**Hand-over after the customer visit: small camera drone**

The customer is a consumer brand that sells electronic gifts and has them made under contract. They want a compact camera quadcopter with propeller guards, for beginners who fly in living rooms and calm gardens. They plan 200,000 a year. It is a cheap product, and price decides the order.

What they need:

- Complete, it fits a tray of 150 × 130 × 55 mm, wherever the camera points.
- It weighs under 75 g and carries nothing but its own camera.
- It flies for 6 minutes on a charge. Their battery safety file covers one 3.7 V lithium cell and 16 W in steady flight.
- It can still climb and steer late in the charge.
- The battery is swapped without tools, so that a spare can be sold. It charges from any USB-C lead in under 2 hours.
- From the remote, the camera turns from the horizon to straight down within 2 seconds. Children will also turn it by hand, so a finger push of 2 N at its rim must not break it.
- The blades must not touch walls, furniture or a hand that comes from the side. A caught propeller loses power within 0.2 seconds.
- It holds its place hands-off, notices a wall on either side, and can be seen at dusk.
- It survives falls from 1.5 m onto a hard floor.

It must work with their present 2.4 GHz remote, and send its picture to a phone by Wi-Fi.

We would build it in our own plant, which moulds plastic toys and assembles their electronics. Our moulds can have two side slides at most. Assembly is by hand at benches, with screwdrivers and a little glue; we have no plastic welding.

**Design reasoning**

**What the lift costs**

The pieces add up to 65 g, so each rotor carries 16.3 g, or 0.159 N, in hover. A 40.7 mm propeller sweeps 1,300 mm², and ideal hover power is 0.159^1.5 / √(2 × 1.2 × 0.0013) = 1.14 W. Small blades and small motors turn perhaps 23% of the electrical power into lift, so four rotors need about 19.8 W. That is already over the 16 W limit, so every gram counts.

The other load cases are a fall, a blocked rotor and a finger on the camera.

**Four fixed rings in the tray**

Folding arms would need four hinges with motor leads across them. Fixed rings fit the tray as they are, so folding gains nothing.

Rings that fill the tray would be 63 mm across, with 48 mm propellers. Ideal power falls by 15%, but torque for the same lift rises by 18% on a very small motor, and the tray has little clearance left. I choose rings of 56 mm with a 46 mm throat. Rotor centres are 80 mm apart across and 55 mm fore and aft, so neighbouring rings merge and stiffen each other.

The blade tips clear the throat by 2.6 mm. The blades run more than 2 mm below the rims, so a wall meets the ring first.

**Motors under the rings**

Brushless motors would last longer, but each needs a three-phase driver. At this price I take coreless brushed motors, 7 × 16 mm, each with one transistor. They drive the propellers directly; a gear stage would add weight and noise.

Each motor stands in a slotted cup under its ring. The cup grips the can's foot by 0.09 mm, and a cap hooks over three barbs, so no screw is needed. Three struts join cup and ring: two are 1.3 mm wide, the third 3.2 mm, with a groove for the leads. Together they cover about 7% of the air passage. The cups' feet are also the landing gear.

**Two shells and a nose**

The frame is one moulding: ring walls, struts, cups, chin and battery deck. An upper shell closes the rings and forms the back, and a separate cowl covers the nose. Both go on after the camera drive, which is fitted from above.

These are polypropylene. It is light, bends in a fall, suits snap hooks and lets the light strings inside the rings shine through. Walls are mostly 0.9 mm. Most upright faces have 0.5° to 1° of draft, and some faces where steel shuts on steel lean about 3°. The frame's mould uses both permitted slides, for the side sensors' holes.

Eight pegs place the upper shell and six screws from below hold it.

**A battery that is the belly**

A bay with a door would need a second floor under the cell. At 60 × 28 × 0.9 mm that is 1.4 g of plastic, and a loose pouch cell still needs its own case in a child's hands. So the cassette itself is the rear belly. It slides on from behind along a T-rail, over six tabs, and a thumb latch holds it.

The cell is 20 × 35 × 7.5 mm, 0.45 Ah. Rated at 25C it gives 11 A, against about 8 A flat out. It lies in a cradle with 0.3 mm of play, on 1 mm of foam; a second foam pad in a 1.7 mm gap above holds it down and lets it swell.

The USB-C socket is in the cassette's top, hidden once fitted, so the drone can't fly on its lead. Case and lid are ABS, which is stiffer and holds the rail's size.

**Turning the camera**

The pod is 18.8 mm wide in a 30 mm nose. Only about 3 mm is left between each plate that carries it and the cowl, so a motor can't sit on the tilt axis. A 6 × 21 mm gear motor lies across the fuselage behind the pod and drives it through gears of 12, 22 and 20 teeth.

- **Torque:** the gear motor's 8 mN m becomes 8 × 20/12 = 13 mN m at the pod, before losses. An O-ring clutch is set to slip at about 8 mN m.
- **Speed:** 40 rpm × 12/20 is 144° a second unloaded. I plan on 90.
- **A finger:** 2 N at the bezel's rim, 14.7 mm from the axis, makes 29 mN m. The clutch slips, and the teeth see only 8 / 5 = 1.6 N. At an end stop, the pin 5 mm from the axis takes 2 × 14.7 / 5 = 6 N, and up to 1.6 N more if the motor drives the same way.
- **Holding still:** the gears leave a few degrees of play. A greased O-ring drags on the other trunnion with about 2 mN m. Even 5 g sitting 2 mm off the axis makes only 0.1 mN m, so the pod doesn't nod.

Pod and plates are ABS, which takes glue and holds small bores. Wheel and pinion are acetal, and the idler between them is nylon, so unlike plastics rub.

**Boards, sensors and leads**

The flight board lies above the battery deck. It carries the controller, inertial sensor, barometer and radio. A bought Wi-Fi video module stands in the chin. A downward camera and the barometer hold the drone's place, and an infrared sensor looks out of each side where the rings meet.

Each motor draws an estimated 1.9 A flat out, and a 1.25 mm plug bears about 1 A. The motor leads are therefore soldered into the board. Smaller loads have plugs that differ by function in pole count or pitch. A shunt on each side shows a blocked rotor, and the controller then opens all four motor switches.

**Putting it together**

1. Motors, caps, side sensors, light strings, downward camera and video module go into the frame.
2. The pod, plates, motor and gears are built as one unit, set on two keys on the chin and screwed down.
3. The flight board follows, then the cowl, the upper shell with its button, the icon panel and the propellers.
4. The cassette is closed with four screws and slid on.

Propellers pull off for replacement, and the back opens with six screws. A new motor means soldering.

**Check against the brief**

The point on power calls for changes that the model that follows doesn't have yet, and holds up its release.

- **Tray:** met, against 150 × 130 × 55 mm. Width is 136 mm and height under 47 mm. Length is 111.5 mm with the camera level, and 114 mm at the worst point of its swing.
- **Mass:** met on the sum of 65 g against 75 g, to which chips, solder and glue add a little; to be weighed, and again with the larger cell.
- **Power and 6 minutes:** missed. At 16 W the cell's 1.67 Wh lasts 6.2 minutes, with no reserve. My estimate of 1.34 A per motor gives 19.8 W, and 0.45 Ah / 5.4 A = 5.0 minutes for the motors alone. A larger cell would lengthen the flight, as nearly 10 g of the mass limit is free, but its weight raises the power; the 16 W needs a better match of propeller and motor and a lighter airframe. The electronics take about 1.5 W of it (0.8 W for video, 0.3 W for the lights, the rest a guess), so the motors must hover on 14.5 W: at 65 g they have to turn 4 × 1.14 / 14.5 = 31% of that into lift, at 57 g 26%. Within that weight, the cell, its cradle and its charging current must grow until a flight test shows 6 minutes with a reserve.
- **Climb late in the charge:** to be tested. Estimated lift is about 92 g at 3.7 V, 1.4 times the weight, and it falls as the cell sags. The new match of propeller and motor must be worked out at that lower voltage too.
- **Battery swap:** met, as a thumb frees the latch and the cassette slides off. The latch bends at every charge, so the strain at its ABS root is still to be worked out. **Charging:** to be tested. 0.45 Ah / 0.28 A is 96 minutes, and the falling current at the end of the charge adds to that. The charging current must be set so that the whole charge stays under 2 hours; a spare cassette only bridges the wait. To take any USB-C lead, the charge board needs a 5.1 kΩ pull-down on each CC pin; the model leaves out this board's chips and resistors.
- **Camera travel:** met. The stops lie about 6° above level and 91° below it. **Time:** about 1 second, to be tested. There is no encoder, so the controller times the move from a stop and allows for the play.
- **Finger on the camera:** the clutch protects the gears. The stop pin, rooted in one half of the pod, is to be tested.
- **Guards:** met from the side while the rings keep their shape; whether a hard knock bends one by the 2.6 mm to the blades is to be tested. The rings are open above and below, and a finger can reach in there. The brief asks for guards at the side only, and grilles would cost lift that the 16 W doesn't leave; the pack and the instructions must warn of the open rings. Whether that is enough where children handle the drone stays open, and must be asked of the customer; if not, it needs grilles.
- **Caught propeller:** 0.1 seconds intended, to be tested.
- **Holding place, wall sensing, dusk, remote and phone:** provided for, to be tested. We need the remote's protocol from the customer, and a free channel on it for the camera.
- **Falls from 1.5 m:** to be tested, first on the thin struts. Their strain when one foot lands first must be calculated before the mould is cut.
- **Two slides a mould, no welding:** met. The frame needs two and the battery lid two at most, under its flanges; screws, snaps, press fits and glue do the joining.
- **Price:** not costed. As it decides the order, parts, moulds and bench time must be priced at 200,000 a year before release.

design.py (build123d, millimetres) builds the pieces and their assembly, and ends with product, the parts list, where each made piece names the folder of its shop programs. Its other words: bodies: what moves as one, the first standing still; joins: how the copies of a body hold; joints: a tree, each at 0 in the pose drawn; after: joints that move first; holds_by: the pair that keeps a setting, or hand, or load; stops: copies that meet at the end of a range; couples: gears, screws, belts and cables; cables: drawn only; order: each copy with the way it comes from, and how far; show: about six seconds of the product at work; comes_out: pulls right out; in_place: wound, tied or threaded where it sits; limbs: a latch, tab or flap that bends as part of its piece; yearly: how many are made in a year; spec: the ratings, loads, sizes and flows of such a product; drives: what moves each axis; tools: tool points with their payload; balances: it walks, flies, swims or balances. Part 1 of 3:

FILE: design.py
"""GT3 mini camera quadcopter: four guarded rotors, a tilting camera and a slide-on battery cassette."""

import functools
import math

from build123d import *

# The nose points to -y, the aircraft's left side is +x, and the four feet stand on z = 0.

WALL = 0.9
COVER = 1.1  # wall of the camera pod and the battery's lid
DRAFT, RIB_DRAFT = 1.0, 0.55
SHUT = 3.2  # lean of the faces on which the halves of a mould shut
COVE = 0.5  # radius of the inside corners in ABS
GRIP = 0.09  # interference of a press fit

# Rotors and guard rings
ROTOR_X, ROTOR_Y = 40.0, 27.5
THROAT_R, RIM_R, HEEL_R = 23.0, 28.0, 24.3
DECK_Z = 20.7  # underside of the rings, of the webs between them and of the battery deck
GROOVE_Z = 23.3  # floor of the light groove
BAND_Z = 24.2  # the lip stands on the throat band here
RIM_Z = 27.5  # top of the frame's outer wall
LIP_Z = 28.5
LIP_LAND = 0.5
BELL_POWER = 2.3
HUMP_TOE_X, HUMP_RUN, HUMP_RISE, HUMP_POWER = 38.0, 23.5, 5.4, 3.2  # the web swells toward the fuselage
# Bell mouth of a rear ring: angle from outboard, width of the bell, share of the hump, width of the blank
BELL = [(0, 4.5, 0, 11), (105, 4.5, 0, 11), (135, 4.7, 0, 12), (150, 5.3, 0.05, 12), (165, 6.5, 0.18, 12), (180, 9, 0.4, 12.5), (195, 13, 0.7, 14.5),
        (210, 15, 0.95, 18), (225, 13, 1, 20), (240, 8.2, 1, 16), (255, 5.4, 1, 12.5), (270, 4.5, 1, 11), (300, 4.5, 0, 11), (360, 4.5, 0, 11)]
NOTCH_X, NOTCH_R = 50.6, 2.5  # where two rings meet
ROOT_FRONT, ROOT_REAR = (16.6, -44.8), (15.0, 46.3)  # where the rims run into the fuselage
LUG_R, LUG_D, LUG_Z, LUG_TOP = 26.0, 3.1, 21.9, 24.8
LUG_FRONT, LUG_REAR = (-60, 39), (60, -39)  # degrees from outboard
PEG_HOLE, PEG_FLATS, PEG_TIP_Z = 1.3, 1.25, 22.4
STUDS, STUD_D, STUD_H = (38.5, 44.0), 2.6, 1.0  # domes under each web
INFRARED_D, INFRARED_Z, INFRARED_OUT = 4.6, 24.1, 0.3
INFRARED_SLEEVE, INFRARED_FLANGE_D, INFRARED_FLANGE_T = 4.2, 5.4, 0.8
FLARE = (RIM_R - HEEL_R) / (RIM_Z - DECK_Z)
STRING_D, STRING_R, STRING_FEED, LEDS, LED_STEP = 0.5, THROAT_R + WALL + 0.25, 244, 9, 27  # light string

# Fuselage: y, half width, crease x, crease z, crown z
BACK = [(-59, 14.6, 11.8, 42.4, 43.4), (-48, 14.8, 12.0, 44.1, 45.4), (-36, 15.0, 11.6, 44.7, 46.2), (-24, 15.1, 11.2, 44.5, 46.2), (-11, 15.1, 11.2, 43.3, 45.1),
        (2, 15.1, 11.2, 41.6, 43.4), (16, 15.1, 11.0, 39.2, 41.0), (30, 15.1, 10.2, 36.3, 38.1), (43, 15.0, 9.1, 32.8, 34.3), (57, 14.8, 7.8, 27.9, 29.0)]
BACK_BASE_Z = 21.0
SEAM_Y, SEAM_Z, SEAM_GAP = -11.0, 44.0, 0.2
COWL_Z = 23.3
COWL_ROOM_X = 15.15
NOSE_Y, NOSE_KNEE_Z, NOSE_HEEL_Y = -55.2, 28.0, -52.8
SLOT_X, SLOT_Y = 9.7, -35.8
CHEEK_STEP_Y = -46.2
CHEEK_LEAN = 1.6  # the inside of a cheek's front leans back so much more than its outside
SLIT_X, SLIT_W, SLIT_L = 4.4, 0.5, 3.3
SLOT_RIBS, SLOT_RIB_T = (4.2, 7.4), 0.85  # under the roof, behind the camera
TAIL_Y, TAIL_Z, TAIL_LEAN, TAIL_BLEND = 53.0, 23.1, 17, 3.0
TAIL_CORNER, TAIL_CORNER_ANGLE, TAIL_CORNER_LEAN = (15.2, 45.7), 38, 10
PANEL_Y, PANEL_Z, PANEL_TILT = 7.4, 42.85, 9.2
PANEL_W, PANEL_L, PANEL_T, PANEL_R, PANEL_LAND = 10.0, 14.8, 0.4, 0.6, 1.0
BUTTON_Y, BUTTON_D, BUTTON_GAP = 30.4, 5.2, 0.2  # the power symbol's ring closes, and is the gap round a separate button
BUTTON_Z, BUTTON_KEY, BUTTON_LIFT = 35.0, 1.1, 0.4

# Tapping screws for plastics, 1.4 mm
SCREW_D, SCREW_HEAD_D, SCREW_HEAD_H = 1.4, 2.7, 1.16
PILOT_D, CLEAR_D, COUNTERBORE_D, BOSS_D, CUP_D = 1.1, 1.6, 3.1, 3.0, 4.9
BOARD_SCREW_L, SCREW_L, PACK_SCREW_L, TIP_ROOM = 4, 5, 6, 0.5
IDLER_SCREW_L, WASHER_HEAD_D = 2.5, 4.2
SEAT_Z = 22.0  # the heads of the shell screws bear here
SHELL_SCREWS = [(s * x, y) for s in (1, -1) for x, y in ((17.6, -41.2), (30.0, 0.0), (17.6, 41.2))]
COWL_SCREWS = [(17.4, -9.3), (-17.4, -9.3)]

# Motor pods and propellers: the bores fit a coreless motor 716, can 7 x 16, shaft 0.8
MOTOR_D, MOTOR_L, SHAFT_D, SHAFT_L = 7.0, 16.0, 0.8, 6.0
MOTOR_Z = 4.8
MOTOR_TOP = MOTOR_Z + MOTOR_L
SHAFT_TOP = MOTOR_TOP + SHAFT_L
POD_D, POD_Z, POD_TOP, POD_SLOT = 9.3, 2.6, 17.6, 1.6
RUNOUT_X, RUNOUT_TOP = 3.25, 14.6  # groove in the bore behind each slot
FOOT_D = 4.2
STRUT_Z, STRUT_END_Z = 14.8, 20.1  # centre line at the pod and at the ring
STRUT_W, STRUT_H, STRUT_END_H, WIDE_STRUT_W, LEAD_GROOVE = 1.3, 2.6, 2.0, 3.2, 1.4
STRUT_BLEND = 2.0  # from the strut's top into the throat
WIDE_STRUT = 240  # the strut that carries the leads, degrees from outboard on a rear ring
LEAD_HOLE_R, LEAD_HOLE_D = THROAT_R + 2.3, 2.0
BARB_Z, BARB_W, BARB_H, BARB_PLAY = 15.1, 2.2, 0.5, 0.25
CAP_Z, CAP_TOP = POD_TOP + 0.3, MOTOR_TOP + WALL
LOOP_W, LOOP_X, LOOP_R, LOOP_Z = 4.3, POD_D / 2 + 0.08, 5.65, 13.9
HUB_D, HUB_Z, HUB_TOP, HUB_BORE = 6.8, 22.3, 27.5, 0.75
HUB_GATE_D, HUB_VENT_D = 1.7, 0.4
PIPS, PIP_R, PIP_H = {-1: (7.5,), 1: (7.5, 9.0)}, 0.5, 0.15  # radii of the pips that mark a hand, on its blades and its wide strut
BLADE_Z = 24.3
# Blade: radius, chord, pitch angle, thickness, sweep toward the leading edge
BLADE = [(2.7, 3.0, 32, 0.9, 0), (5.5, 5.2, 32, 0.85, -0.3), (9, 6.8, 26, 0.8, -0.6), (13, 6.4, 21, 0.8, -0.4), (17, 4.6, 17, 0.75, 0), (20.3, 2.6, 15, 0.75, 0.3)]
BLADE_POSE = 32

# Chin and battery deck
BELLY_Z, BELLY_X, SIDE_X, BELLY_R = 5.3, 13.0, 14.8, 2.6
CHIN_REAR_Y, CHIN_KNEE_Y, CHIN_TOP_Y = -7.4, -21.0, -45.0
PRONG_X, PRONG_Y, BULKHEAD_Y = 10.0, -44.0, -33.0
DECK_END_Y = 43.5
TUNNEL_X, TUNNEL_Z = 10.7, 23.0
RAIL_X, RAIL_TABS, RAIL_TAB_L, TAB_RAMP = 9.4, (10.0, 24.0, 38.0), 8.0, 3.5
EYE_XY, EYE_D, EYE_BODY = (-6.8, -16.2), 4.6, (5.6, 5.6, 2.6)  # downward camera
EYE_HOOK, EYE_HOOK_Z = EYE_BODY[1] / 2 + 0.05, BELLY_Z + WALL + EYE_BODY[2] + 0.15

# Battery cassette
PACK_FRONT_Y, PACK_TOP, LID_TOP, RAIL_TOP = CHIN_REAR_Y + 0.3, 19.4, 20.5, 22.8
PACK_TAIL_Y, PACK_CORNER, PACK_CORNER_LEAN = TAIL_Y, (14.7, 46.1), 14
RAIL_END_Y = DECK_END_Y + 0.2
NECK_X, FLANGE_X, FLANGE_Z, FLANGE_Y = 9.2, 10.45, 21.7, 3.0
LEAD_IN, NECK_RAMP, FLANGE_RAMP = 0.5, 2.0, 4.0
PACK_SCREWS = [(s * x, y) for s in (1, -1) for x, y in ((11.0, 0.0), (8.2, 46.6))]
LATCH_W, LATCH_ROOT_Y, LATCH_TIP_Y, LATCH_BARB_Y, LATCH_SLIT = 8.4, 4.5, -12.7, -10.7, 0.6
LATCH_BARB_W, LATCH_TURN, LATCH_WINDOW_Z = 4.0, -5.5, BELLY_Z + 3.6
LATCH_RIBS, RIDGE_Y = (-5.0, -2.4, 0.2), 40.0
CELL, CELL_Y, CELL_PAD = (20.0, 35.0, 7.5), 21.0, 1.0  # pouch cell 752035
CELL_Z = BELLY_Z + WALL + CELL_PAD
CRADLE_PLAY, CRADLE_RIBS, CRADLE_T, CRADLE_TOP = 0.3, (-9.0, 0.0, 9.0), WALL + 0.1, CELL_Z + CELL[2] - 1
CELL_PAD_PLAN, PAD_R = (16, 28), 1.0
CUSHION_PLAN, CUSHION_T, CUSHION_Y = (16, 12), 2.5, 9.7
BOARD_T, BOARD_CORNER = 0.8, 1.5
CHARGER, CHARGER_Y, CHARGER_Z = (26.4, 19.0), 6.2, 16.4
PACK_SEAT_Z = CHARGER_Z + BOARD_T + 1.0
USB_XY, CONTACT_XY, LAMP_XY, CONTACT_PITCH, CONTACT_T = (3.7, 0.3), (-4.9, -0.7), (4.0, 5.2), 2.0, 0.4
CELL_LEADS, CELL_LEAD_Y = {"thermistor return": 2.3, "thermistor": 0.8, "plus": -1.9, "minus": -6.5}, 13.2

# Camera pod and tilt drive
TILT_Y, TILT_Z, TILT_RANGE = -44.0, 32.8, (-5, 90)
CAM_W, CAM_H, CAM_CORNER, CAM_BACK, CAM_FRONT = 18.8, 19.4, 4.0, 11.0, 8.4
CAM_BLEND, CAM_BEVEL, CAM_DRAFT = 2.6, 2.0, 0.6
CAM_RIB, CAM_COVE = 1.1, 0.7  # ribs that locate the halves, and the room's corners at the seam
BEZEL_D, BEZEL_Y, RING_D, RING_T, WINDOW_D, LENS_D = 17.2, -12.0, 14.4, 1.0, 13.4, 7.6
SENSOR_W, SENSOR_BACK, SENSOR_FRONT, LENS_TIP = 8.5, 3.0, 6.2, 10.2  # camera module, ahead of the tilt axis
SENSOR_PLAY, SENSOR_POCKET = 0.1, 2.4
WINDOW_FLAT, TAB_R, TAB_W, TAB_L, TAB_PLAY = 6.25, 6.35, 1.8, 1.5, 0.2  # a tab behind the ring passes a flat on the window
HATCH_W, HATCH_TOP, HATCH_LOW, HATCH_NOTCH = 5.0, 3.3, -4.6, 1.7  # window in the pod's back, for a ribbon 4 wide with an end of 6
CAM_SCREWS = [(-5.5, 5.8), (5.5, -5.8)]
TRUNNION_D, PIVOT_PLAY, STOP_R, STOP_D = 3.0, 0.1, 5.0, 2.2
CLUTCH_X, CLUTCH_CORD, CLUTCH_GROOVE, CLUTCH_WIDTH = 8.2, 1, 4.55, 1.2  # seat of an O-ring 3 x 1
DRAG_GROOVE = 4.7  # seat of a second O-ring 3 x 1
PLATE_X, PLATE_T, PLATE_FRONT_Y, PLATE_TOP = 9.7, 1.0, -53.3, 42.7
TIE_AT, TIE_D, TIE_SOCKET = (-23.0, 34.3), 3.4, 1.5  # post between the plates
KEY_Y, KEY_W, KEY_H = -40.0, 1.2, 1.2  # keys on the chin that place the plates
MODULE, WHEEL_TEETH, IDLER_TEETH, PINION_TEETH, BACKLASH, SHIFT = 0.5, 20, 22, 12, 0.08, 0.25
GEAR_X, GEAR_T, TRAIN_ANGLE = 10.85, 1.1, -15
AXLE_L, IDLER_L, PINION_L, GEAR_FLOAT = 4.3, 1.3, 2.2, 0.15
IDLER_SEAT_X = GEAR_X - 0.05 + IDLER_L + GEAR_FLOAT
GEARMOTOR_D, GEARMOTOR_L, GEARMOTOR_SHAFT = 6.0, 21.0, 2.0
PLATE_SCREW = (12.3, -18.6)

# Flight board and what plugs into it
FLIGHT, FLIGHT_Y, FLIGHT_Z = (26.4, 55.0), 15.5, 26.3
FLIGHT_SCREWS = [(5.2, -1.0), (-5.2, 4.0), (7.0, 40.0), (-7.0, 40.0)]
FLIGHT_TOP = FLIGHT_Z + BOARD_T
SWITCH_H, SWITCH_TRAVEL = 2.5, 0.15
BAROMETER_XY, FOAM_PLAN, FOAM_T = (0, 37.6), (10.6, 9.4), 2
FOAM_WINDOW, FOAM_FRAME_T = (4.6, 3.4), 1.5
ANTENNA_XY = (-7.9, 36.0)
PLUG_PITCH, PLUG_H = 1.25, 5.2  # PicoBlade
PLUG_X, PLUG_Y, PLUG_STEP, FRONT_PLUG_Y = 10.0, -2.7, 6.0, -6.0
# Name: x, y, turn, poles
PLUGS = {"front left lights": (PLUG_X, PLUG_Y - PLUG_STEP, 90, 2), "front right lights": (-PLUG_X, PLUG_Y - PLUG_STEP, 270, 2),
         "rear left lights": (PLUG_X, PLUG_Y + PLUG_STEP, 90, 2), "rear right lights": (-PLUG_X, PLUG_Y + PLUG_STEP, 270, 2),
         "left sensor": (PLUG_X, PLUG_Y, 90, 3), "right sensor": (-PLUG_X, PLUG_Y, 270, 3), "video": (3.0, FRONT_PLUG_Y, 0, 4)}
TILT_PLUG_XY, TILT_PLUG_PITCH, TILT_PLUG_H, TILT_HEADER = (-4.4, FRONT_PLUG_Y), 1.0, 6.3, (4.0, 2.9, 4.25)  # JST SH: no light string's plug fits it
# Each rotor motor is soldered into a pair of holes, of which the inboard one is plus
MOTOR_HOLES_X, MOTOR_HOLES_Y, MOTOR_HOLES_PITCH = {"front": 9.7, "rear": 3.3}, 7.5, 3.7
LEAD_DIP = {"front": (0, 0), "rear": (1.5, 2.2)}  # back and down at the board's edge: the rear pair passes behind the front pair, under the shell's flank
VIDEO, VIDEO_Y, VIDEO_Z = (19.0, 3.0, 17.0), -11.2, 9.1
FRONT_SOCKET, DOWN_SOCKET, SOCKET_T = (0, 12.5), (-5.5, 8.5), 1.4  # ribbon sockets on the video module
VIDEO_FACE_Y = VIDEO_Y + VIDEO[1] / 2 - BOARD_T

STANDING, HANGING = (Align.CENTER, Align.CENTER, Align.MIN), (Align.CENTER, Align.CENTER, Align.MAX)
ROTORS = {"front left": (1, -1), "front right": (-1, -1), "rear right": (-1, 1), "rear left": (1, 1)}
HAND = {name: sx * sy for name, (sx, sy) in ROTORS.items()}  # 1 turns anticlockwise, seen from above


def tan(degrees):
    return math.tan(math.radians(degrees))


def polar(r, degrees, centre=(0, 0)):
    return centre[0] + r * math.cos(math.radians(degrees)), centre[1] + r * math.sin(math.radians(degrees))


IDLER_AT = polar(MODULE * (WHEEL_TEETH + IDLER_TEETH) / 2, TRAIN_ANGLE, (TILT_Y, TILT_Z))
PINION_AT = polar(MODULE * (IDLER_TEETH + PINION_TEETH) / 2, TRAIN_ANGLE, IDLER_AT)
LUGS = [(s * x, y) for s in (1, -1) for end, angles in ((-1, LUG_FRONT), (1, LUG_REAR)) for x, y in (polar(LUG_R, a, (ROTOR_X, end * ROTOR_Y)) for a in angles)]


# ---------------------------------------------------------------- Plain forms


def post(x, y, z0, z1, d, draft=0.0):
    """A round post, d across at z0, that narrows toward z1 (above or below) by the draft."""
    h, at = abs(z1 - z0), Plane((x, y, z0), x_dir=(1, 0, 0), z_dir=(0, 0, z1 - z0))
    return Solid.make_cone(d / 2, d / 2 - h * tan(draft), h, at) if draft else Solid.make_cylinder(d / 2, h, at)


def block(x0, x1, y0, y1, z0, z1, draft=0.0):
    """A block of this plan at z0 that narrows toward z1 (above or below) by the draft."""
    (x0, x1), (y0, y1), h = sorted((x0, x1)), sorted((y0, y1)), abs(z1 - z0)
    if not draft:
        return Solid.make_box(x1 - x0, y1 - y0, h, Plane((x0, y0, min(z0, z1))))
    return Solid.extrude_taper(Face(Wire.make_polygon([(x0, y0, z0), (x1, y0, z0), (x1, y1, z0), (x0, y1, z0)][:: 1 if z1 > z0 else -1])), (0, 0, z1 - z0), draft)


def across(points, x0, x1):
    """A side profile of (y, z) points, drawn out from x0 to x1."""
    return Solid.extrude(Face(Wire.make_polygon([(x0, y, z) for y, z in points])), (x1 - x0, 0, 0))


def lengthwise(points, y0, y1):
    """A cross profile of (x, z) points, drawn out from y0 to y1."""
    return Solid.extrude(Face(Wire.make_polygon([(x, y0, z) for x, z in points])), (0, y1 - y0, 0))


def upright(points, z0, z1):
    """A plan of (x, y) points, drawn out from z0 to z1."""
    return Solid.extrude(Face(Wire.make_polygon([(x, y, z0) for x, y in points])), (0, 0, z1 - z0))


def turned(points, x=0.0, y=0.0):
    """A profile of (r, z) points, revolved about the upright axis through x, y."""
    return Solid.revolve(Face(Wire.make_polygon([(r, 0, z) for r, z in points])), 360, Axis.Z).moved(Location((x, y, 0)))


def rod(y, z, x0, x1, d, draft=0.0):
    """A round pin across the aircraft, d thick at x0, that narrows toward x1 by the draft."""
    return Plane((0, y, z), x_dir=(0, 1, 0), z_dir=(1, 0, 0)).location * post(0, 0, x0, x1, d, draft)


def barrel(x, z, y0, y1, d, draft=0.0):
    """A round pin along the aircraft, d thick at y0, that narrows toward y1 by the draft."""
    return Plane((x, 0, z), x_dir=(1, 0, 0), z_dir=(0, 1, 0)).location * post(0, 0, y0, y1, d, draft)


def pip(at, normal):
    """A low round pip on a face."""
    return Solid.make_sphere(PIP_R, Plane(Vector(at) - Vector(normal).normalized() * (PIP_R - PIP_H), z_dir=normal))


def thirds(shape, start=0):
    return [shape.rotate(Axis.Z, start + 120 * k) for k in range(3)]


def beyond(origin, normal, size=300):
    """All that lies on the side of a plane that its normal points to."""
    return Plane(origin, z_dir=normal).location * block(-size / 2, size / 2, -size / 2, size / 2, 0, size)


def both(shape):
    """A feature of the left side and its mirror image."""
    return [shape, shape.mirror(Plane.YZ)]


def at_rotors(shape):
    """A feature of the rear left rotor, drawn about its axis, at all four rotors."""
    rear = shape.moved(Location((ROTOR_X, ROTOR_Y, 0)))
    return both(rear) + both(rear.mirror(Plane.XZ))


def one(shape):
    return shape.solids()[0] if len(shape.solids()) == 1 else Compound(shape.solids())


def inside_corners(shape):
    """The edges at which two faces meet in a hollow corner."""
    normals = {}
    for face in shape.faces():
        for edge in face.edges():
            normals.setdefault(edge, []).append(face.normal_at(edge @ 0.5))
    return [edge for edge, (a, b) in normals.items() if a.get_angle(b) > 20 and shape.is_inside(edge @ 0.5 + (a - b).normalized() * 0.02)]


# ---------------------------------------------------------------- The skin


def back_section(y, half, crease_x, crease_z, crown_z, inset, slope):
    """Two bowed flanks and a crowned back between two creases."""
    high = crease_z - BACK_BASE_Z
    lean = math.atan2(half - crease_x, 0.5 * high)
    sink = inset * math.hypot(1, slope)
    flank = [(half - inset, BACK_BASE_Z - inset), (half - 0.2 - inset, BACK_BASE_Z + 0.42 * high - 0.1 * inset), (half - 0.4 - inset, BACK_BASE_Z + 0.52 * high - inset * math.tan(lean / 2)),
             (crease_x - inset * (1.02 - 0.78 * lean), crease_z - sink * (0.68 + 0.32 * lean))]
    left, right = [Vector(x, y, z) for x, z in flank], [Vector(-x, y, z) for x, z in flank[::-1]]
    return Wire([Edge.make_bezier(*left), Edge.make_three_point_arc(left[-1], (0, y, crown_z - sink), right[0]), Edge.make_bezier(*right), Edge.make_line(right[-1], left[0])])


@functools.cache
def fuselage(inset=0.0):
    """The back from nose to tail, or the room inside it."""
    slopes = [(b[4] - a[4]) / (b[0] - a[0]) for a, b in zip([BACK[0], *BACK], [*BACK[1:], BACK[-1]])]
    return Solid.make_loft([back_section(*row, inset, slope) for row, slope in zip(BACK, slopes)])


def bell_row(angle):
    a, b = next((a, b) for a, b in zip(BELL, BELL[1:]) if a[0] <= angle <= b[0])
    return [u + (v - u) * (angle - a[0]) / (b[0] - a[0]) for u, v in zip(a[1:], b[1:])]


def bell_section(angle, inset):
    """The lip of the rear left ring, cut along one radius: it rises from the throat to the rim, or to the hump of the web."""
    width, share, blank = (sum(v) / 3 for v in zip(*(bell_row((angle + k) % 360) for k in (-5, 0, 5))))

    def height(d):
        x = polar(THROAT_R + d, angle)[0] + ROTOR_X
        hump = HUMP_RISE * (min(max(HUMP_TOE_X - x, 0), HUMP_RUN + 4) / HUMP_RUN) ** HUMP_POWER
        return BAND_Z + LIP_LAND + (LIP_Z + share * hump - BAND_Z - LIP_LAND) * (1 - max(1 - d / width, 0) ** BELL_POWER)

    points = []
    for k in range(13):
        d = -0.4 + (blank + inset) * (0.25 * k / 12 + 0.75 * (k / 12) ** 2)
        rise = math.atan((height(d + 0.01) - height(d - 0.01)) / 0.02)
        points.append((THROAT_R + d + inset * math.sin(rise), height(d) - inset * math.cos(rise)))
    points += [(points[-1][0] + 0.6, DECK_Z - inset), (points[0][0] - 0.1, DECK_Z - inset)]
    *lip, outer, inner = [Vector(*polar(r, angle, (ROTOR_X, ROTOR_Y)), z) for r, z in points]
    return Wire([Edge.make_spline(lip, parameters=list(range(len(lip)))), Edge.make_line(lip[-1], outer), Edge.make_line(outer, inner), Edge.make_line(inner, lip[0])])


@functools.cache
def wing(inset=0.0):
    """The blank of both left ring lips and of the web between them, or the room under it."""
    sections = [bell_section((30 + 7.5 * k) % 360, inset) for k in range(48)]
    rear = one(Solid.make_loft([*sections, sections[0]]) & block(12.2 - inset, 90, 0, 90, 0, 60))
    return one(rear.fuse(rear.mirror(Plane.XZ)))


def rim_tangent(root, end):
    """Where a straight rim from the fuselage meets its ring."""
    dx, dy = root[0] - ROTOR_X, abs(root[1]) - ROTOR_Y
    x, y = polar(RIM_R, math.degrees(math.atan2(dy, dx) - math.acos(RIM_R / math.hypot(dx, dy))), (ROTOR_X, ROTOR_Y))
    return x, end * y


@functools.cache
def wing_plan():
    """The outline of the left rings, seen from above."""
    notch = ROTOR_X + math.sqrt((RIM_R + NOTCH_R) ** 2 - ROTOR_Y**2)
    x, y = (ROTOR_X + (notch - ROTOR_X) * RIM_R / (RIM_R + NOTCH_R), ROTOR_Y * NOTCH_R / (RIM_R + NOTCH_R))
    with BuildSketch() as plan:
        with BuildLine():
            Polyline(rim_tangent(ROOT_REAR, 1), ROOT_REAR, (12.6, ROOT_REAR[1] - 1.2), (12.6, ROOT_FRONT[1]), ROOT_FRONT, rim_tangent(ROOT_FRONT, -1))
            ThreePointArc(rim_tangent(ROOT_FRONT, -1), (ROTOR_X + RIM_R, -ROTOR_Y), (x, -y))
            ThreePointArc((x, -y), (notch - NOTCH_R, 0), (x, y))
            ThreePointArc((x, y), (ROTOR_X + RIM_R, ROTOR_Y), rim_tangent(ROOT_REAR, 1))
        make_face()
    return plan.sketch.face()


def tail_cuts(inset=0.0):
    """The leaning tail face and its two cut corners."""
    back = Vector(0, 1, tan(TAIL_LEAN)).normalized()
    corner = Vector(*polar(1, TAIL_CORNER_ANGLE), tan(TAIL_CORNER_LEAN)).normalized()
    return [beyond(Vector(0, TAIL_Y, TAIL_Z) - back * inset, back), *both(beyond(Vector(*TAIL_CORNER, TAIL_Z) - corner * inset, corner))]


def seam(side):
    """All that lies ahead of (-1) or behind (1) the cross seam."""
    return beyond((0, SEAM_Y - side * SEAM_GAP / 2, SEAM_Z), (0, side, side * tan(DRAFT)))


def nose_profile(x, front, top, fade, radius, lean):
    """A side outline of the nose: an upright front, which may lean back further about its lower edge, a round brow and a top that runs out toward the seam."""
    foot, knee, corner = (Vector(x, front + y + (z - NOSE_KNEE_Z) * tan(lean), z) for y, z in ((-0.3, 15), (0.25, top - radius), (0.4, top - 0.3)))
    brow, mid, end = Vector(x, front + radius, top), Vector(x, -35, top + 0.5), Vector(x, -18, fade)
    return Wire([Edge.make_line(foot, knee), Edge.make_bezier(knee, corner, brow), Edge.make_bezier(brow, mid, Vector(x, -30, top + 0.7), end),
                 Edge.make_line(end, (x, 5, fade)), Edge.make_line((x, 5, fade), (x, 5, 15)), Edge.make_line((x, 5, 15), foot)])


@functools.cache
def nose(inset=0.0):
    """The fuselage with the bevel that runs round the front and the brow of each cheek."""
    lean = CHEEK_LEAN if inset else 0
    inner, outer = (-56.5 + 1.2 * inset, 46.8 - 1.7 * inset, 54, 11.5, lean), (-51.6 + 1.2 * inset, 37.3 - 1.7 * inset, 46, 6, lean)
    bevel = Solid.make_loft([nose_profile(-16, *outer), nose_profile(-9, *inner), nose_profile(9, *inner), nose_profile(16, *outer)], ruled=True)
    return one(fuselage(inset) & bevel)


def panel_plane():
    return Plane((0, PANEL_Y, PANEL_Z), x_dir=(1, 0, 0), z_dir=(0, tan(PANEL_TILT), 1))


def make_upper_shell():
    """The back behind the cross seam, with the bell-mouthed lips of all four rings."""
    with BuildPart() as shell:
        add(one(tail_room(0).cut(seam(-1), block(-20, 20, -60, 60, 0, TAIL_Z), block(-20, 20, -60, DECK_END_Y + 0.2, 0, BAND_Z))))
        # Ring lips, trimmed to their rims and throats, and clear of the cowl
        lips = wing() & Solid.extrude(wing_plan().moved(Location((0, 0, BAND_Z))), (0, 0, 20))
        cowl_room = upright([(0, SEAM_Y + 0.3), (COWL_ROOM_X - 0.3, SEAM_Y + 0.3), (COWL_ROOM_X, -19), (COWL_ROOM_X, -60), (0, -60)], 0, 60)
        add(both(one(one(lips).cut(cowl_room, *(post(ROTOR_X, s * ROTOR_Y, 0, 60, 2 * THROAT_R) for s in (1, -1))))))
        # Land with a recess for the self-adhesive icon panel
        with BuildSketch(panel_plane()):
            RectangleRounded(PANEL_W + 2 * PANEL_LAND, PANEL_L + 2 * PANEL_LAND, PANEL_R + PANEL_LAND)
        extrude(amount=-1.5, taper=-20)
        with BuildSketch(panel_plane()):
            RectangleRounded(PANEL_W + 0.3, PANEL_L + 0.3, PANEL_R + 0.15)
        extrude(amount=-PANEL_T, mode=Mode.SUBTRACT)
        add(tail_room(WALL), mode=Mode.SUBTRACT)
        add(both(wing_room(WALL)), mode=Mode.SUBTRACT)
        # The power button's sleeve has two slots for its keys
        add(one(post(0, BUTTON_Y, 39, BUTTON_Z, BUTTON_D + 2.1, DRAFT) & fuselage(WALL / 2)))
        add([post(0, BUTTON_Y, BUTTON_Z - 0.1, 39, BUTTON_D + 0.06, RIB_DRAFT), block(-5, 5, BUTTON_Y - BUTTON_KEY / 2 - 0.2, BUTTON_Y + BUTTON_KEY / 2 + 0.2, BUTTON_Z - 0.1, BUTTON_Z + WALL + BUTTON_LIFT)], mode=Mode.SUBTRACT)
        # Screw bosses and ring pegs
        for x, y in SHELL_SCREWS[:3]:
            add(both(one(post(x, y, 32.0, GROOVE_Z, BOSS_D + 0.3, DRAFT) & wing(WALL / 2))))
        end = SEAT_Z + SCREW_L + TIP_ROOM
        add([turned([(0, SEAT_Z), (PILOT_D / 2, SEAT_Z), (PILOT_D / 2, end - 0.8), (0.15, end), (0, end)], x, y) for x, y in SHELL_SCREWS], mode=Mode.SUBTRACT)
        add([peg().moved(Location((x, y, 0))) for x, y in LUGS])
    return shell.part


def peg():
    """Six flats leave six lands that crush in the lug's hole."""
    r = (PEG_HOLE + GRIP) / 2
    with BuildPart() as part:
        add(turned([(0, PEG_TIP_Z), (r - 0.2, PEG_TIP_Z), (r, PEG_TIP_Z + 0.4), (r, LUG_TOP), (r + 0.04, RIM_Z + 0.1), (0, RIM_Z + 0.1)]))
        with BuildSketch(Plane.XY.offset(LUG_TOP)):
            Circle(2 * r)
            RegularPolygon(PEG_FLATS / 2, 6, major_radius=False, mode=Mode.SUBTRACT)
        extrude(amount=PEG_TIP_Z - LUG_TOP, mode=Mode.SUBTRACT)
    return part.part


def make_power_button():
    """Stands on the switch, whose spring returns it; two keys keep it in the shell and its top in line with the back."""
    with BuildPart() as button:
        add(one(post(0, BUTTON_Y, BUTTON_Z, 40, BUTTON_D - 2 * BUTTON_GAP + 0.04, RIB_DRAFT) & fuselage()))
        add(block(-BUTTON_D / 2 - 0.8, BUTTON_D / 2 + 0.8, BUTTON_Y - BUTTON_KEY / 2, BUTTON_Y + BUTTON_KEY / 2, BUTTON_Z, BUTTON_Z + WALL))
        add(post(0, BUTTON_Y, BUTTON_Z, FLIGHT_TOP + SWITCH_H, 2.6, DRAFT))
        with Locations((0, BUTTON_Y + 0.3, 39.15)):
            Sphere(1.3, mode=Mode.SUBTRACT)  # dimple
        add(across([(BUTTON_Y, 37.8), (BUTTON_Y - 3, 38.5), (BUTTON_Y - 3, 40), (BUTTON_Y, 40)], -0.35, 0.35), mode=Mode.SUBTRACT)  # groove toward the nose
    return button.part


@functools.cache
def tail_room(inset):
    """The fuselage with its tail cut and the back rolled over into it, or the room inside it."""
    body = one(fuselage(inset).cut(*tail_cuts(inset)))
    brow = body.faces().sort_by(Axis.Y)[-1].edges().sort_by(Axis.Z)[-1]
    return body.fillet(TAIL_BLEND - inset, [brow])


@functools.cache
def wing_room(inset):
    """The room under the lips; behind the rings the tail keeps its flanks."""
    return one(wing(inset).cut(upright([(0, DECK_END_Y + 0.1), (COWL_ROOM_X + 0.05, DECK_END_Y + 0.1), (COWL_ROOM_X + 0.05, 70), (0, 70)], 0, 60)))


def make_nose_cowl():
    """The back ahead of the cross seam, with a cheek on each side of the camera."""
    with BuildPart() as cowl:
        add(one(nose().cut(seam(1), beyond((0, NOSE_Y, NOSE_KNEE_Z), (0, -1, tan(DRAFT))))))
        # Each cheek stands proud of the ring's root
        add(both(upright([(13.5, CHEEK_STEP_Y), (15.5, CHEEK_STEP_Y), (14.4, -52.6), (13.5, -52.6)], COWL_Z - 1, 36).cut(beyond((15.5, CHEEK_STEP_Y, COWL_Z + 2), (1, -0.1, 0.2)), beyond((0, CHEEK_STEP_Y, COWL_Z), (0, 1, 0.05)))))
        add(nose(WALL), mode=Mode.SUBTRACT)
        add(cowl_underside(), mode=Mode.SUBTRACT)
        # Camera slot
        with BuildSketch(Plane.XY.offset(COWL_Z - 1)):
            with Locations((0, SLOT_Y)):
                RectangleRounded(2 * SLOT_X - 0.2, 30, 0.8, align=(Align.CENTER, Align.MAX))
        extrude(amount=30, taper=-0.5, mode=Mode.SUBTRACT)
        # Ribs stiffen the roof behind the slot, outside the pod's swing
        outline = [(SLOT_Y + 0.2, 48), (SLOT_Y + 0.5, 44.0), (SLOT_Y + 4.2, 39.6), (SLOT_Y + 5.6, 39.6), (SLOT_Y + 12, 48)]
        for x in SLOT_RIBS:
            rib = across(outline, x - 1, x + 1) & block(x - SLOT_RIB_T / 2, x + SLOT_RIB_T / 2, SLOT_Y - 1, SLOT_Y + 13, 46.5, 38, RIB_DRAFT)
            add(both(one(one(rib) & nose(WALL / 2))))
        # A rib in the left cheek keeps the tilt wheel from walking out when its clutch slips
        x, low = GEAR_X + GEAR_T + GEAR_FLOAT, TILT_Z - TRUNNION_D / 2
        rib = block(x, 20, TILT_Y - 0.5, TILT_Y + 0.5, PLATE_TOP, COWL_Z, RIB_DRAFT).cut(beyond((x, 0, low), (-1, 0, -1)))
        add(one(one(rib) & nose(WALL / 2)))
        # A tongue between two slits tucks under the upper shell
        x, y = SLIT_X - SLIT_W / 2 - 0.1, SEAM_Y
        add(across([(y - 2.0, 44.6), (y - 0.15, 44.5), (y - 0.1, 43.85), (y + 2.2, 43.55), (y + 2.2, 42.5), (y - 1.3, 42.9)], -x, x))
        add(both(block(SLIT_X - SLIT_W / 2, SLIT_X + SLIT_W / 2, y - SLIT_L, y + 1, 43, 48)), mode=Mode.SUBTRACT)
        # Screw ears under the webs
        x, y = COWL_SCREWS[0]
        add(both(upright([(14.3, -14.0), (15.0, -14.0), (x + 0.6, y - 1.2), (x - 1.2, y + 0.6), (14.3, -11.4)], COWL_Z, COWL_Z + 1.2)))
        add(both(post(x, y, COWL_Z, SEAT_Z + SCREW_L + TIP_ROOM, BOSS_D + 0.1, DRAFT)))
        add(both(post(x, y, SEAT_Z, 28, PILOT_D)), mode=Mode.SUBTRACT)
    return cowl.part


def cowl_underside():
    return across([(-90, NOSE_KNEE_Z), (NOSE_Y, NOSE_KNEE_Z), (NOSE_HEEL_Y, COWL_Z + 1.5), (CHEEK_STEP_Y + 1.5, COWL_Z + 0.7), (CHEEK_STEP_Y + 2, COWL_Z), (40, COWL_Z), (40, -10), (-90, -10)], -60, 60)


# ---------------------------------------------------------------- Frame


def ring_wall(root, end, inset):
    """One ring's outer cone, drawn out to a point toward the fuselage, or the groove inside it."""
    x, y = rim_tangent(root, end)
    centre, start, span = (ROTOR_X, end * ROTOR_Y), math.degrees(math.atan2(y - end * ROTOR_Y, x - ROTOR_X)), end * 37
    top = RIM_Z + inset
    r = RIM_R + inset * (FLARE - math.hypot(1, FLARE))
    a, apex, b, far = (Vector(*polar(radius, start + turn, centre), top) for radius, turn in ((r, 0), (r / math.cos(math.radians(span)), span), (r, 2 * span), (r, 180 + span)))
    plan = Face(Wire([Edge.make_line(a, apex), Edge.make_line(apex, b), Edge.make_three_point_arc(b, far, a)]))
    return Solid.extrude_taper(plan if plan.normal_at().Z < 0 else -plan, (0, 0, (GROOVE_Z + inset - WALL if inset else DECK_Z) - top), math.degrees(math.atan(FLARE)))


def web(inset):
    """The flat web that joins two rings to each other and to the fuselage, or the room over it."""
    half = [(NOTCH_X - 0.1 - inset, 6 - 0.9 * inset), (ROTOR_X, ROTOR_Y), (19, 40.5 - 2.5 * inset), (13.5 - 3 * inset, 40.5 - 2.5 * inset)]
    plan = Face(Wire.make_polygon([(x, y, RIM_Z + inset) for x, y in half + [(x, -y) for x, y in half[::-1]]][::-1]))
    return Solid.extrude_taper(plan, (0, 0, DECK_Z - RIM_Z), DRAFT)


def trough(inset, y0, y1, top):
    """The cross section that chin and battery share."""
    lean = (SIDE_X - BELLY_X) / (DECK_Z - BELLY_Z)
    low, high = BELLY_X + inset * (lean - 1), BELLY_X + (top - BELLY_Z) * lean - inset
    return lengthwise([(-low, BELLY_Z + inset), (low, BELLY_Z + inset), (high, top), (-high, top)], y0, y1)


@functools.cache
def chin(inset):
    """The chin under the nose, with the recess that the camera swings into, or the room inside it."""
    slope, top = Vector(0, BELLY_Z - COWL_Z, CHIN_TOP_Y - CHIN_KNEE_Y).normalized(), 32
    with BuildPart() as part:
        add(trough(inset, -70, 10, top))
        add(beyond(Vector(0, CHIN_KNEE_Y, BELLY_Z) - slope * inset, slope), mode=Mode.SUBTRACT)
        fillet(part.edges().filter_by(Axis.X).group_by(Axis.Z)[0].sort_by(Axis.Y)[0], 8 - inset)
        fillet([e for e in part.edges() if abs(e.center().X) > 10 and e.center().Z < top - 1 and e.center().Y < 9], BELLY_R - inset)
        add(block(-20, 20, -70, 20, COWL_Z + inset, 40), mode=Mode.SUBTRACT)
        add(beyond((0, PRONG_Y + 6.5 * inset, COWL_Z), (0, -1, -tan(DRAFT))), mode=Mode.SUBTRACT)
        add(beyond((0, CHIN_REAR_Y - inset, TUNNEL_Z), (0, 1, -tan(0.6))), mode=Mode.SUBTRACT)
        add(block(-PRONG_X - inset - 0.3, PRONG_X + inset + 0.3, -70, BULKHEAD_Y + inset + 0.3, 8, 26, DRAFT), mode=Mode.SUBTRACT)
    return part.part


def pod_bore():
    """The motor's socket: it grips the foot of the can and widens above."""
    r = MOTOR_D / 2
    return turned([(0, WALL), (1.1, WALL), (1.2, POD_Z + WALL), (r - 0.12, POD_Z + WALL), (r - GRIP / 2, MOTOR_Z + 0.3), (r - GRIP / 2, MOTOR_Z + 2.7), (r + 0.04, MOTOR_Z + 3.2), (r + 0.17, POD_TOP - 0.3), (r + 0.35, POD_TOP), (r + 0.35, POD_TOP + 1), (0, POD_TOP + 1)])


def runout_x(z):
    """Where the leaning floor of the groove behind a slot lies."""
    return RUNOUT_X + (z - POD_Z - WALL) * tan(SHUT)


def slot_runout():
    """A shallow groove in the bore: its floor leans behind the slot, and runs on to the rim"""
    floor, top, knee, w = POD_Z + WALL, POD_TOP + 1, runout_x(RUNOUT_TOP), POD_SLOT / 2 + 0.1
    side = lengthwise([(2.5, floor), (RUNOUT_X, floor), (knee, RUNOUT_TOP), (knee + (top - RUNOUT_TOP) * tan(RIB_DRAFT), top), (2.5, top)], -2, 2)
    return one(side & block(0, 8, -w, w, floor - 0.1, top + 1, -RIB_DRAFT))


def strut(width):
    """It keeps its depth into the ring: a heel runs under the ring's wall, and the top blends up into the throat."""
    root, knee, top = POD_D / 2 - 0.5, (THROAT_R - 0.2, STRUT_END_Z + STRUT_END_H / 2), GROOVE_Z - 0.4
    with BuildPart() as part:
        with BuildSketch(Plane.XZ) as profile:
            Polygon((root, STRUT_Z - STRUT_H / 2), (THROAT_R, STRUT_END_Z - STRUT_END_H / 2), (HEEL_R - 0.15, DECK_Z - 0.7), (HEEL_R - 0.1, top), (THROAT_R + 0.1, top), knee, (root, STRUT_Z + STRUT_H / 2), align=None)
            fillet(profile.vertices().sort_by_distance((*knee, 0))[0], STRUT_BLEND)
        extrude(amount=width / 2, both=True)
    return part.part


def hand_pips(name):
    """One pip on the wide strut of a clockwise rotor and two on the others, as on their propellers."""
    (sx, sy), root = ROTORS[name], Vector(POD_D / 2 - 0.5, 0, STRUT_Z + STRUT_H / 2)
    along = Vector(THROAT_R - 0.2, 0, STRUT_END_Z + STRUT_END_H / 2) - root
    x, y = polar(1, WIDE_STRUT)
    place = Plane((sx * ROTOR_X, sy * ROTOR_Y, 0), x_dir=(sx * x, sy * y, 0), z_dir=(0, 0, 1)).location
    return [place * pip(root + along * ((r - root.X) / along.X), (-along.Z, 0, along.X)) for r in PIPS[HAND[name]]]


@functools.cache
def motor_pod():
    """A slotted cup on a foot, with three barbs for the cap and three struts up to the ring."""
    r = POD_D / 2
    with BuildPart() as pod:
        add(turned([(0, 0), (FOOT_D / 2 - 0.1, 0), (FOOT_D / 2 + 0.1, POD_Z), (r - 0.15, POD_Z), (r, BARB_Z), (r - 0.04, POD_TOP), (0, POD_TOP)]))
        fillet(pod.edges().filter_by(GeomType.CIRCLE).sort_by(Axis.Z)[0], 1.2)
        fillet(pod.edges().filter_by(GeomType.CIRCLE).sort_by(SortBy.RADIUS).filter_by(lambda e: abs(e.center().Z - POD_Z) < 0.01)[-1], 0.8)
        add([strut(STRUT_W).rotate(Axis.Z, WIDE_STRUT + 120 * k) for k in (1, 2)] + [strut(WIDE_STRUT_W).rotate(Axis.Z, WIDE_STRUT)])
        add(thirds(lengthwise([(r - 0.4, BARB_Z), (r + BARB_H, BARB_Z), (r + BARB_H, BARB_Z + 0.5), (r - 0.4, POD_TOP - 0.1)], -BARB_W / 2, BARB_W / 2), 60))
        add([pod_bore(), *thirds(slot_runout())], mode=Mode.SUBTRACT)
        add(thirds(block(MOTOR_D / 2 - 0.1, 8, -POD_SLOT / 2 - 0.1, POD_SLOT / 2 + 0.1, POD_Z - 0.5, STRUT_Z - STRUT_H / 2 - 0.1, RIB_DRAFT).moved(Location((-0.22, 0, 0)))), mode=Mode.SUBTRACT)
        # The leads lie in a groove under the wide strut
        low = STRUT_Z - STRUT_H / 2
        add(lengthwise([(MOTOR_D / 2 - 0.2, low - 1), (THROAT_R + 2, low - 1), (THROAT_R + 2, DECK_Z), (THROAT_R - 1, DECK_Z - 0.75), (MOTOR_D / 2 - 0.2, low + 0.9)], -LEAD_GROOVE / 2, LEAD_GROOVE / 2).rotate(Axis.Z, WIDE_STRUT), mode=Mode.SUBTRACT)
        add(thirds(block(2.3, MOTOR_D / 2 + 0.3, -0.55, 0.55, POD_Z + 0.5, MOTOR_Z, 3), 60))  # the can stands on three ribs
    return pod.part


def throat():
    return turned([(0, DECK_Z - 1), (THROAT_R - 0.08, DECK_Z - 1), (THROAT_R, BAND_Z), (0, BAND_Z)])


def frame_room(inset):
    """The left light grooves and the room over the left web, round the throat bands."""
    band = [post(ROTOR_X, s * ROTOR_Y, DECK_Z, BAND_Z + inset - WALL, 2 * (THROAT_R + inset + 0.04), DRAFT) for s in (1, -1)]
    return one(web(inset).fuse(ring_wall(ROOT_REAR, 1, inset), ring_wall(ROOT_FRONT, -1, inset)).cut(*band))


def rail_tab(y):
    """A ledge for the battery's flange; its rear end is ramped sideways and on top, and leads the rail in."""
    y0, y1, top = y - RAIL_TAB_L / 2, y + RAIL_TAB_L / 2, DECK_Z + WALL
    tab = upright([(RAIL_X, y0), (TUNNEL_X + 0.2, y0), (TUNNEL_X + 0.2, y1), (TUNNEL_X, y1), (RAIL_X, y1 - TAB_RAMP)], DECK_Z, top)
    return one(tab.cut(across([(y1 - TAB_RAMP, top), (y1, top - 0.35), (y1, top + 1), (y1 - TAB_RAMP, top + 1)], 0, TUNNEL_X)))


def rail_windows():
    return [w for y in RAIL_TABS for w in both(block(RAIL_X - 0.3, TUNNEL_X, y - RAIL_TAB_L / 2 - 0.3, y + RAIL_TAB_L / 2 + 0.3, TUNNEL_Z + WALL + 0.1, DECK_Z + WALL))]

def make_frame():
    """The lower moulding: four ring walls with their struts and motor pods, the chin and the battery deck."""
    with BuildPart() as frame:
        # Rings and webs, with the lugs that take pegs and screws
        side = web(0).fuse(ring_wall(ROOT_REAR, 1, 0), ring_wall(ROOT_FRONT, -1, 0))
        lugs = [post(x, y, RIM_Z, LUG_Z, LUG_D + 0.2, DRAFT) for x, y in LUGS[:4]] + [post(x, y, RIM_Z, z, CUP_D, DRAFT) for (x, y), z in zip(SHELL_SCREWS[:3:2], (SEAT_Z, DECK_Z))]
        root = block(COWL_ROOM_X - 1, ROOT_FRONT[0] + 0.2, ROOT_FRONT[1] + 0.1, ROOT_FRONT[1] + 2, RIM_Z, GROOVE_Z - WALL, DRAFT)
        add(both(one(side.fuse(*lugs, root).cut(frame_room(WALL)))))
        add(at_rotors(throat()), mode=Mode.SUBTRACT)
        add(block(-COWL_ROOM_X - 0.1, COWL_ROOM_X + 0.1, -60, 60, RIM_Z + 1, COWL_Z, DRAFT), mode=Mode.SUBTRACT)
        add(block(-COWL_ROOM_X - 0.1, COWL_ROOM_X + 0.1, 0, 60, DECK_Z + WALL, RIM_Z + 1), mode=Mode.SUBTRACT)
        add(block(-COWL_ROOM_X - 0.2, COWL_ROOM_X + 0.2, DECK_END_Y, 60, DECK_Z - 1, RIM_Z + 1), mode=Mode.SUBTRACT)
        # Chin, and the deck with the tunnel for the battery's rail
        add(chin(0))
        add(both(block(SIDE_X - 0.5, COWL_ROOM_X + 0.05, -40, CHIN_REAR_Y - 0.1, DECK_Z + 0.4, COWL_Z)))
        add(block(-COWL_ROOM_X, COWL_ROOM_X, CHIN_REAR_Y - 0.5, DECK_END_Y, DECK_Z, DECK_Z + WALL))
        add(block(-TUNNEL_X - WALL, TUNNEL_X + WALL, CHIN_REAR_Y - 0.8, DECK_END_Y, DECK_Z + WALL, TUNNEL_Z + WALL))
        add(chin(WALL), mode=Mode.SUBTRACT)
        add(block(-TUNNEL_X, TUNNEL_X, CHIN_REAR_Y, 60, DECK_Z - 1, TUNNEL_Z), mode=Mode.SUBTRACT)
        add([tab for y in RAIL_TABS for tab in both(rail_tab(y))])
        add(rail_windows(), mode=Mode.SUBTRACT)
        x, y = CONTACT_XY
        add(block(x - 3.7, x + 3.7, y - 2, y + 2, DECK_Z, FLIGHT_Z), mode=Mode.SUBTRACT)
        # Window and catch hole for the battery's latch; the hole goes through the floor
        add(block(-LATCH_W / 2 - 0.4, LATCH_W / 2 + 0.4, CHIN_REAR_Y - WALL - 0.4, CHIN_REAR_Y + 0.5, BELLY_Z - 1, LATCH_WINDOW_Z), mode=Mode.SUBTRACT)
        add(block(-LATCH_BARB_W / 2 - 0.4, LATCH_BARB_W / 2 + 0.4, LATCH_TIP_Y, LATCH_BARB_Y + 0.15, BELLY_Z - 1, BELLY_Z + 2), mode=Mode.SUBTRACT)
        add(at_rotors(motor_pod()))
        add([mark for name in ROTORS for mark in hand_pips(name)])
        for x in STUDS:
            stud = post(x, 0, DECK_Z + 0.1, DECK_Z - STUD_H, STUD_D, 10)
            add(both(stud.fillet(0.8, stud.edges().filter_by(GeomType.CIRCLE).group_by(Axis.Z)[0])))
        # Peg sockets, screw cups and lead holes; the foremost screws bear on open lugs
        add([post(x, y, GROOVE_Z - 0.5, LUG_TOP, LUG_D - 0.45) for x, y in LUGS])
        add([post(x, y, SEAT_Z if y < BULKHEAD_Y else DECK_Z + 0.3, GROOVE_Z, CUP_D - 0.3) for x, y in SHELL_SCREWS + COWL_SCREWS])
        r = PEG_HOLE / 2
        add([turned([(0, LUG_Z - 0.1), (r, LUG_Z - 0.1), (r, LUG_TOP - 0.3), (r + 0.15, LUG_TOP), (r + 0.2, RIM_Z + 0.1), (0, RIM_Z + 0.1)], x, y) for x, y in LUGS], mode=Mode.SUBTRACT)
        add([screw_seat(x, y) for x, y in SHELL_SCREWS + COWL_SCREWS], mode=Mode.SUBTRACT)
        add([post(x, y, RIM_Z + 0.1, GROOVE_Z, BOSS_D + 0.55, DRAFT) for x, y in SHELL_SCREWS if y], mode=Mode.SUBTRACT)
        add(at_rotors(post(*polar(LEAD_HOLE_R, WIDE_STRUT), DECK_Z - 0.1, GROOVE_Z, LEAD_HOLE_D)), mode=Mode.SUBTRACT)
        # Each infrared sensor is pressed into a sleeve from inside, up to its flange
        r = INFRARED_D / 2 + WALL
        sleeve = block(NOTCH_X - INFRARED_SLEEVE, NOTCH_X - 0.6, -r, r, DECK_Z + 0.5, INFRARED_Z + r, DRAFT)
        add(both(sleeve.fillet(2.6, sleeve.edges().filter_by(Axis.X).group_by(Axis.Z)[-1])))
        add(both(rod(0, INFRARED_Z, NOTCH_X - INFRARED_SLEEVE - 0.1, NOTCH_X + 3, INFRARED_D - GRIP)), mode=Mode.SUBTRACT)
        # Posts for the flight board and the tilt plates, ribs for the video module
        add([post(x, y, TUNNEL_Z + 0.4, FLIGHT_Z, BOSS_D + 0.3, DRAFT) for x, y in FLIGHT_SCREWS])
        with Locations(Plane.XY.offset(FLIGHT_Z)), Locations(*FLIGHT_SCREWS):
            Hole(PILOT_D / 2, FLIGHT_Z - TUNNEL_Z + 0.1)
        with BuildSketch(Plane.XY.offset(BELLY_Z), mode=Mode.PRIVATE) as plan:
            SlotCenterPoint((SIDE_X, PLATE_SCREW[1]), PLATE_SCREW, BOSS_D + 0.3)
        add(both(one(extrude(plan.sketch, amount=COWL_Z - BELLY_Z, taper=RIB_DRAFT, mode=Mode.PRIVATE) & chin(WALL / 2))))
        add(both(post(*PLATE_SCREW, COWL_Z + 0.1, COWL_Z + PLATE_T - SCREW_L - TIP_ROOM, PILOT_D + 0.04, RIB_DRAFT)), mode=Mode.SUBTRACT)
        x, z = PLATE_X + PLATE_T + 0.1, COWL_Z + KEY_H
        add(both(lengthwise([(x, COWL_Z - 0.5), (x + 1, COWL_Z - 0.5), (x + 1, z + 0.5), (x + 0.4, z + 0.5), (x, z)], KEY_Y - 1.5, KEY_Y + 1.5)))
        add(both(block(PRONG_X + 0.1, x + 0.2, KEY_Y - KEY_W / 2, KEY_Y + KEY_W / 2, COWL_Z - 0.5, z - 0.1)))
        x, y, floor = VIDEO[0] / 2, VIDEO_FACE_Y, BELLY_Z + 0.5
        add(both(block(x - 1.2, x + 1.1, y - 1.1, CHIN_REAR_Y - 0.45, floor, VIDEO_Z + 8, 0.6)))
        add(both(block(0, x + 0.03, y - 0.03, y + BOARD_T + 0.03, VIDEO_Z, VIDEO_Z + 9, -0.6)), mode=Mode.SUBTRACT)
        # Two hooks hold the downward camera on the floor; the windows under them notch its hole
        h, z = EYE_HOOK, EYE_HOOK_Z
        hook = across([(h, floor), (h + 0.85, floor), (h + 0.8, z + 1.2), (h + 0.1, z + 1.2), (h - 0.4, z + 0.25), (h - 0.4, z), (h, z)], -2, 2) & block(-1.3, 1.3, 0, 9, floor, z + 2, DRAFT)
        add([one(hook).rotate(Axis.Z, a).moved(Location(EYE_XY)) for a in (0, 180)])
        add([post(*EYE_XY, BELLY_Z - 1, BELLY_Z + 2, EYE_D + 0.2), eye_window()], mode=Mode.SUBTRACT)
    return frame.part


def eye_window():
    plans = [Wire.make_rect(2 * w, 2 * h, Plane((*EYE_XY, z))) for w, h, z in ((1.55, EYE_HOOK + 0.06, BELLY_Z - 0.5), (1.3, EYE_HOOK, EYE_HOOK_Z))]
    return Solid.make_loft(plans, ruled=True)


def screw_seat(x, y):
    return turned([(0, DECK_Z - 0.5), (COUNTERBORE_D / 2, DECK_Z - 0.5), (COUNTERBORE_D / 2, SEAT_Z), (CLEAR_D / 2, SEAT_Z), (CLEAR_D / 2, GROOVE_Z + 0.1), (0, GROOVE_Z + 0.1)], x, y)


# ---------------------------------------------------------------- Rotors


def loop_x(z):
    """Where the leaning back of a cap's loop lies."""
    return LOOP_X - (z - BARB_Z + BARB_PLAY) * tan(SHUT)


def cap_windows():
    return thirds(block(2.95, 6, -1.25, 1.25, CAP_TOP - 2.4, CAP_TOP + 1, -SHUT))


def make_motor_cap():
    """Lies on the motor's top face and keeps it in its pod."""
    r = POD_D / 2
    with BuildPart() as cap:
        add(turned([(MOTOR_D / 2 + 0.12, CAP_Z), (r - 0.11, CAP_Z), (r - 0.15, CAP_TOP), (1.6, CAP_TOP), (1.6, MOTOR_TOP), (MOTOR_D / 2 + 0.06, MOTOR_TOP)]))
        fillet(cap.edges().group_by(Axis.Z)[-1].filter_by(GeomType.CIRCLE).sort_by(SortBy.RADIUS)[-1], 0.6)
        # Three loops hook under the pod's barbs
        heel, catch = (loop_x(LOOP_Z), LOOP_Z), BARB_Z - BARB_PLAY
        leg = lengthwise([heel, (LOOP_R, LOOP_Z), (LOOP_R - 0.05, POD_TOP + 1.2), (r - 0.75, POD_TOP + 2.6), (r - 0.75, CAP_Z), (loop_x(CAP_Z), CAP_Z)], LOOP_W / 2 - WALL, LOOP_W / 2)
        bar = lengthwise([heel, (LOOP_R - 0.05, LOOP_Z), (LOOP_R - 0.05, catch), (LOOP_X, catch)], WALL - LOOP_W / 2, LOOP_W / 2 - WALL)
        loop = one(leg.fuse(leg.mirror(Plane.XZ), bar))
        add(thirds(loop.fillet(0.7, [e for e in loop.edges().filter_by(Axis.X).group_by(Axis.Z)[0] if abs(e.center().Y) > LOOP_W / 2 - 0.1]), 60))
        add(cap_windows(), mode=Mode.SUBTRACT)  # they cool the motor
    return cap.part


def blade_chord(r, chord, angle, thickness, sweep, hand):
    """Trailing and leading edge of a blade's section; hand 1 turns anticlockwise."""
    along = Vector(0, hand * math.cos(math.radians(angle)), math.sin(math.radians(angle)))
    return [Vector(r, 0, BLADE_Z) + along * (sweep + k * chord / 2) for k in (-1, 1)]


def blade_section(row, hand):
    trail, lead = blade_chord(*row, hand)
    land, thick, mid = Vector(0, 0, 0.25), Vector(0, 0, row[3] / math.cos(math.radians(row[2]))), (trail + lead) / 2
    return Wire([Edge.make_three_point_arc(trail + land, mid + thick * 0.85, lead + land), Edge.make_line(lead + land, lead - land),
                 Edge.make_three_point_arc(lead - land, mid - thick * 0.15, trail - land), Edge.make_line(trail - land, trail + land)])


def propeller(hand):
    """Two twisted blades on a domed hub."""
    r = HUB_D / 2
    with BuildPart() as prop:
        with BuildSketch(Plane.XZ):
            with BuildLine():
                Polyline((0, HUB_TOP), (0, HUB_Z), (r - 0.55, HUB_Z), (r - 0.1, HUB_Z + 0.5), (r, HUB_Z + 0.9), (r, HUB_TOP - r + 0.7))
                EllipticalCenterArc((0, HUB_TOP - r + 0.7), r, r - 0.7, start_angle=0, arc_size=90)
            make_face()
        revolve(axis=Axis.Z)
        add(post(0, 0, HUB_TOP - 0.5, HUB_TOP, HUB_GATE_D))  # land of the ring gate
        blade = Solid.make_loft([blade_section(row, hand) for row in BLADE])
        spots = [blade.find_intersection_points(Axis((r, 0, HUB_TOP), (0, 0, -1)))[0] for r in PIPS[hand]]
        blade = one(blade.fuse(*(pip(*spot) for spot in spots)))
        add([blade, blade.rotate(Axis.Z, 180)])
        add(turned([(1.1, HUB_Z - 0.1), (r - 1.2, HUB_Z - 0.1), (r - 1.25, HUB_TOP - 2.3), (r - 1.6, HUB_TOP - 1.8), (1.18, HUB_TOP - 1.8)]), mode=Mode.SUBTRACT)  # cored out
        # The bore grips the last 3 mm of the 0.8 mm shaft, whose tip stops the hub clear of the cap; a vent goes on to the top
        add(turned([(0, HUB_Z - 0.1), (0.7, HUB_Z - 0.1), (0.45, HUB_Z + 0.3), (0.44, SHAFT_TOP - 3.2), (HUB_BORE / 2, SHAFT_TOP - 3), (HUB_BORE / 2, SHAFT_TOP), (HUB_VENT_D / 2, SHAFT_TOP),
                    (HUB_VENT_D / 2, HUB_TOP + 0.1), (0, HUB_TOP + 0.1)]), mode=Mode.SUBTRACT)
        add(post(0, hand * 1.6, HUB_TOP, HUB_TOP - 0.75, 1.0), mode=Mode.SUBTRACT)  # dimple
    return prop.part


def make_propeller_cw():
    return propeller(-1)


def make_propeller_ccw():
    return propeller(1)


def make_motor():
    with BuildPart() as motor:
        Cylinder(MOTOR_D / 2, MOTOR_L, align=STANDING)
        chamfer(motor.edges().filter_by(GeomType.CIRCLE), 0.3)
        with Locations((0, 0, MOTOR_L)):
            Cylinder(1.2, 0.7, align=STANDING)
            Hole(SHAFT_D / 2 + 0.03, MOTOR_L - 1)
    return motor.part


def make_motor_shaft():
    with BuildPart() as shaft:
        with BuildSketch(Plane.XY.offset(MOTOR_L + SHAFT_L)):
            Circle(SHAFT_D / 2)
        extrude(amount=1.03 - MOTOR_L - SHAFT_L)
        chamfer(shaft.edges().sort_by(Axis.Z)[-1], 0.1)
    return shaft.part


# ---------------------------------------------------------------- Camera pod, drawn about its tilt axis


def octagon_plan(inset):
    with BuildSketch() as plan:
        Rectangle(CAM_W - 2 * inset, CAM_H - 2 * inset)
        chamfer(plan.vertices(), CAM_CORNER - 0.59 * inset)
        fillet(plan.vertices(), CAM_BLEND - inset)
    return plan.sketch
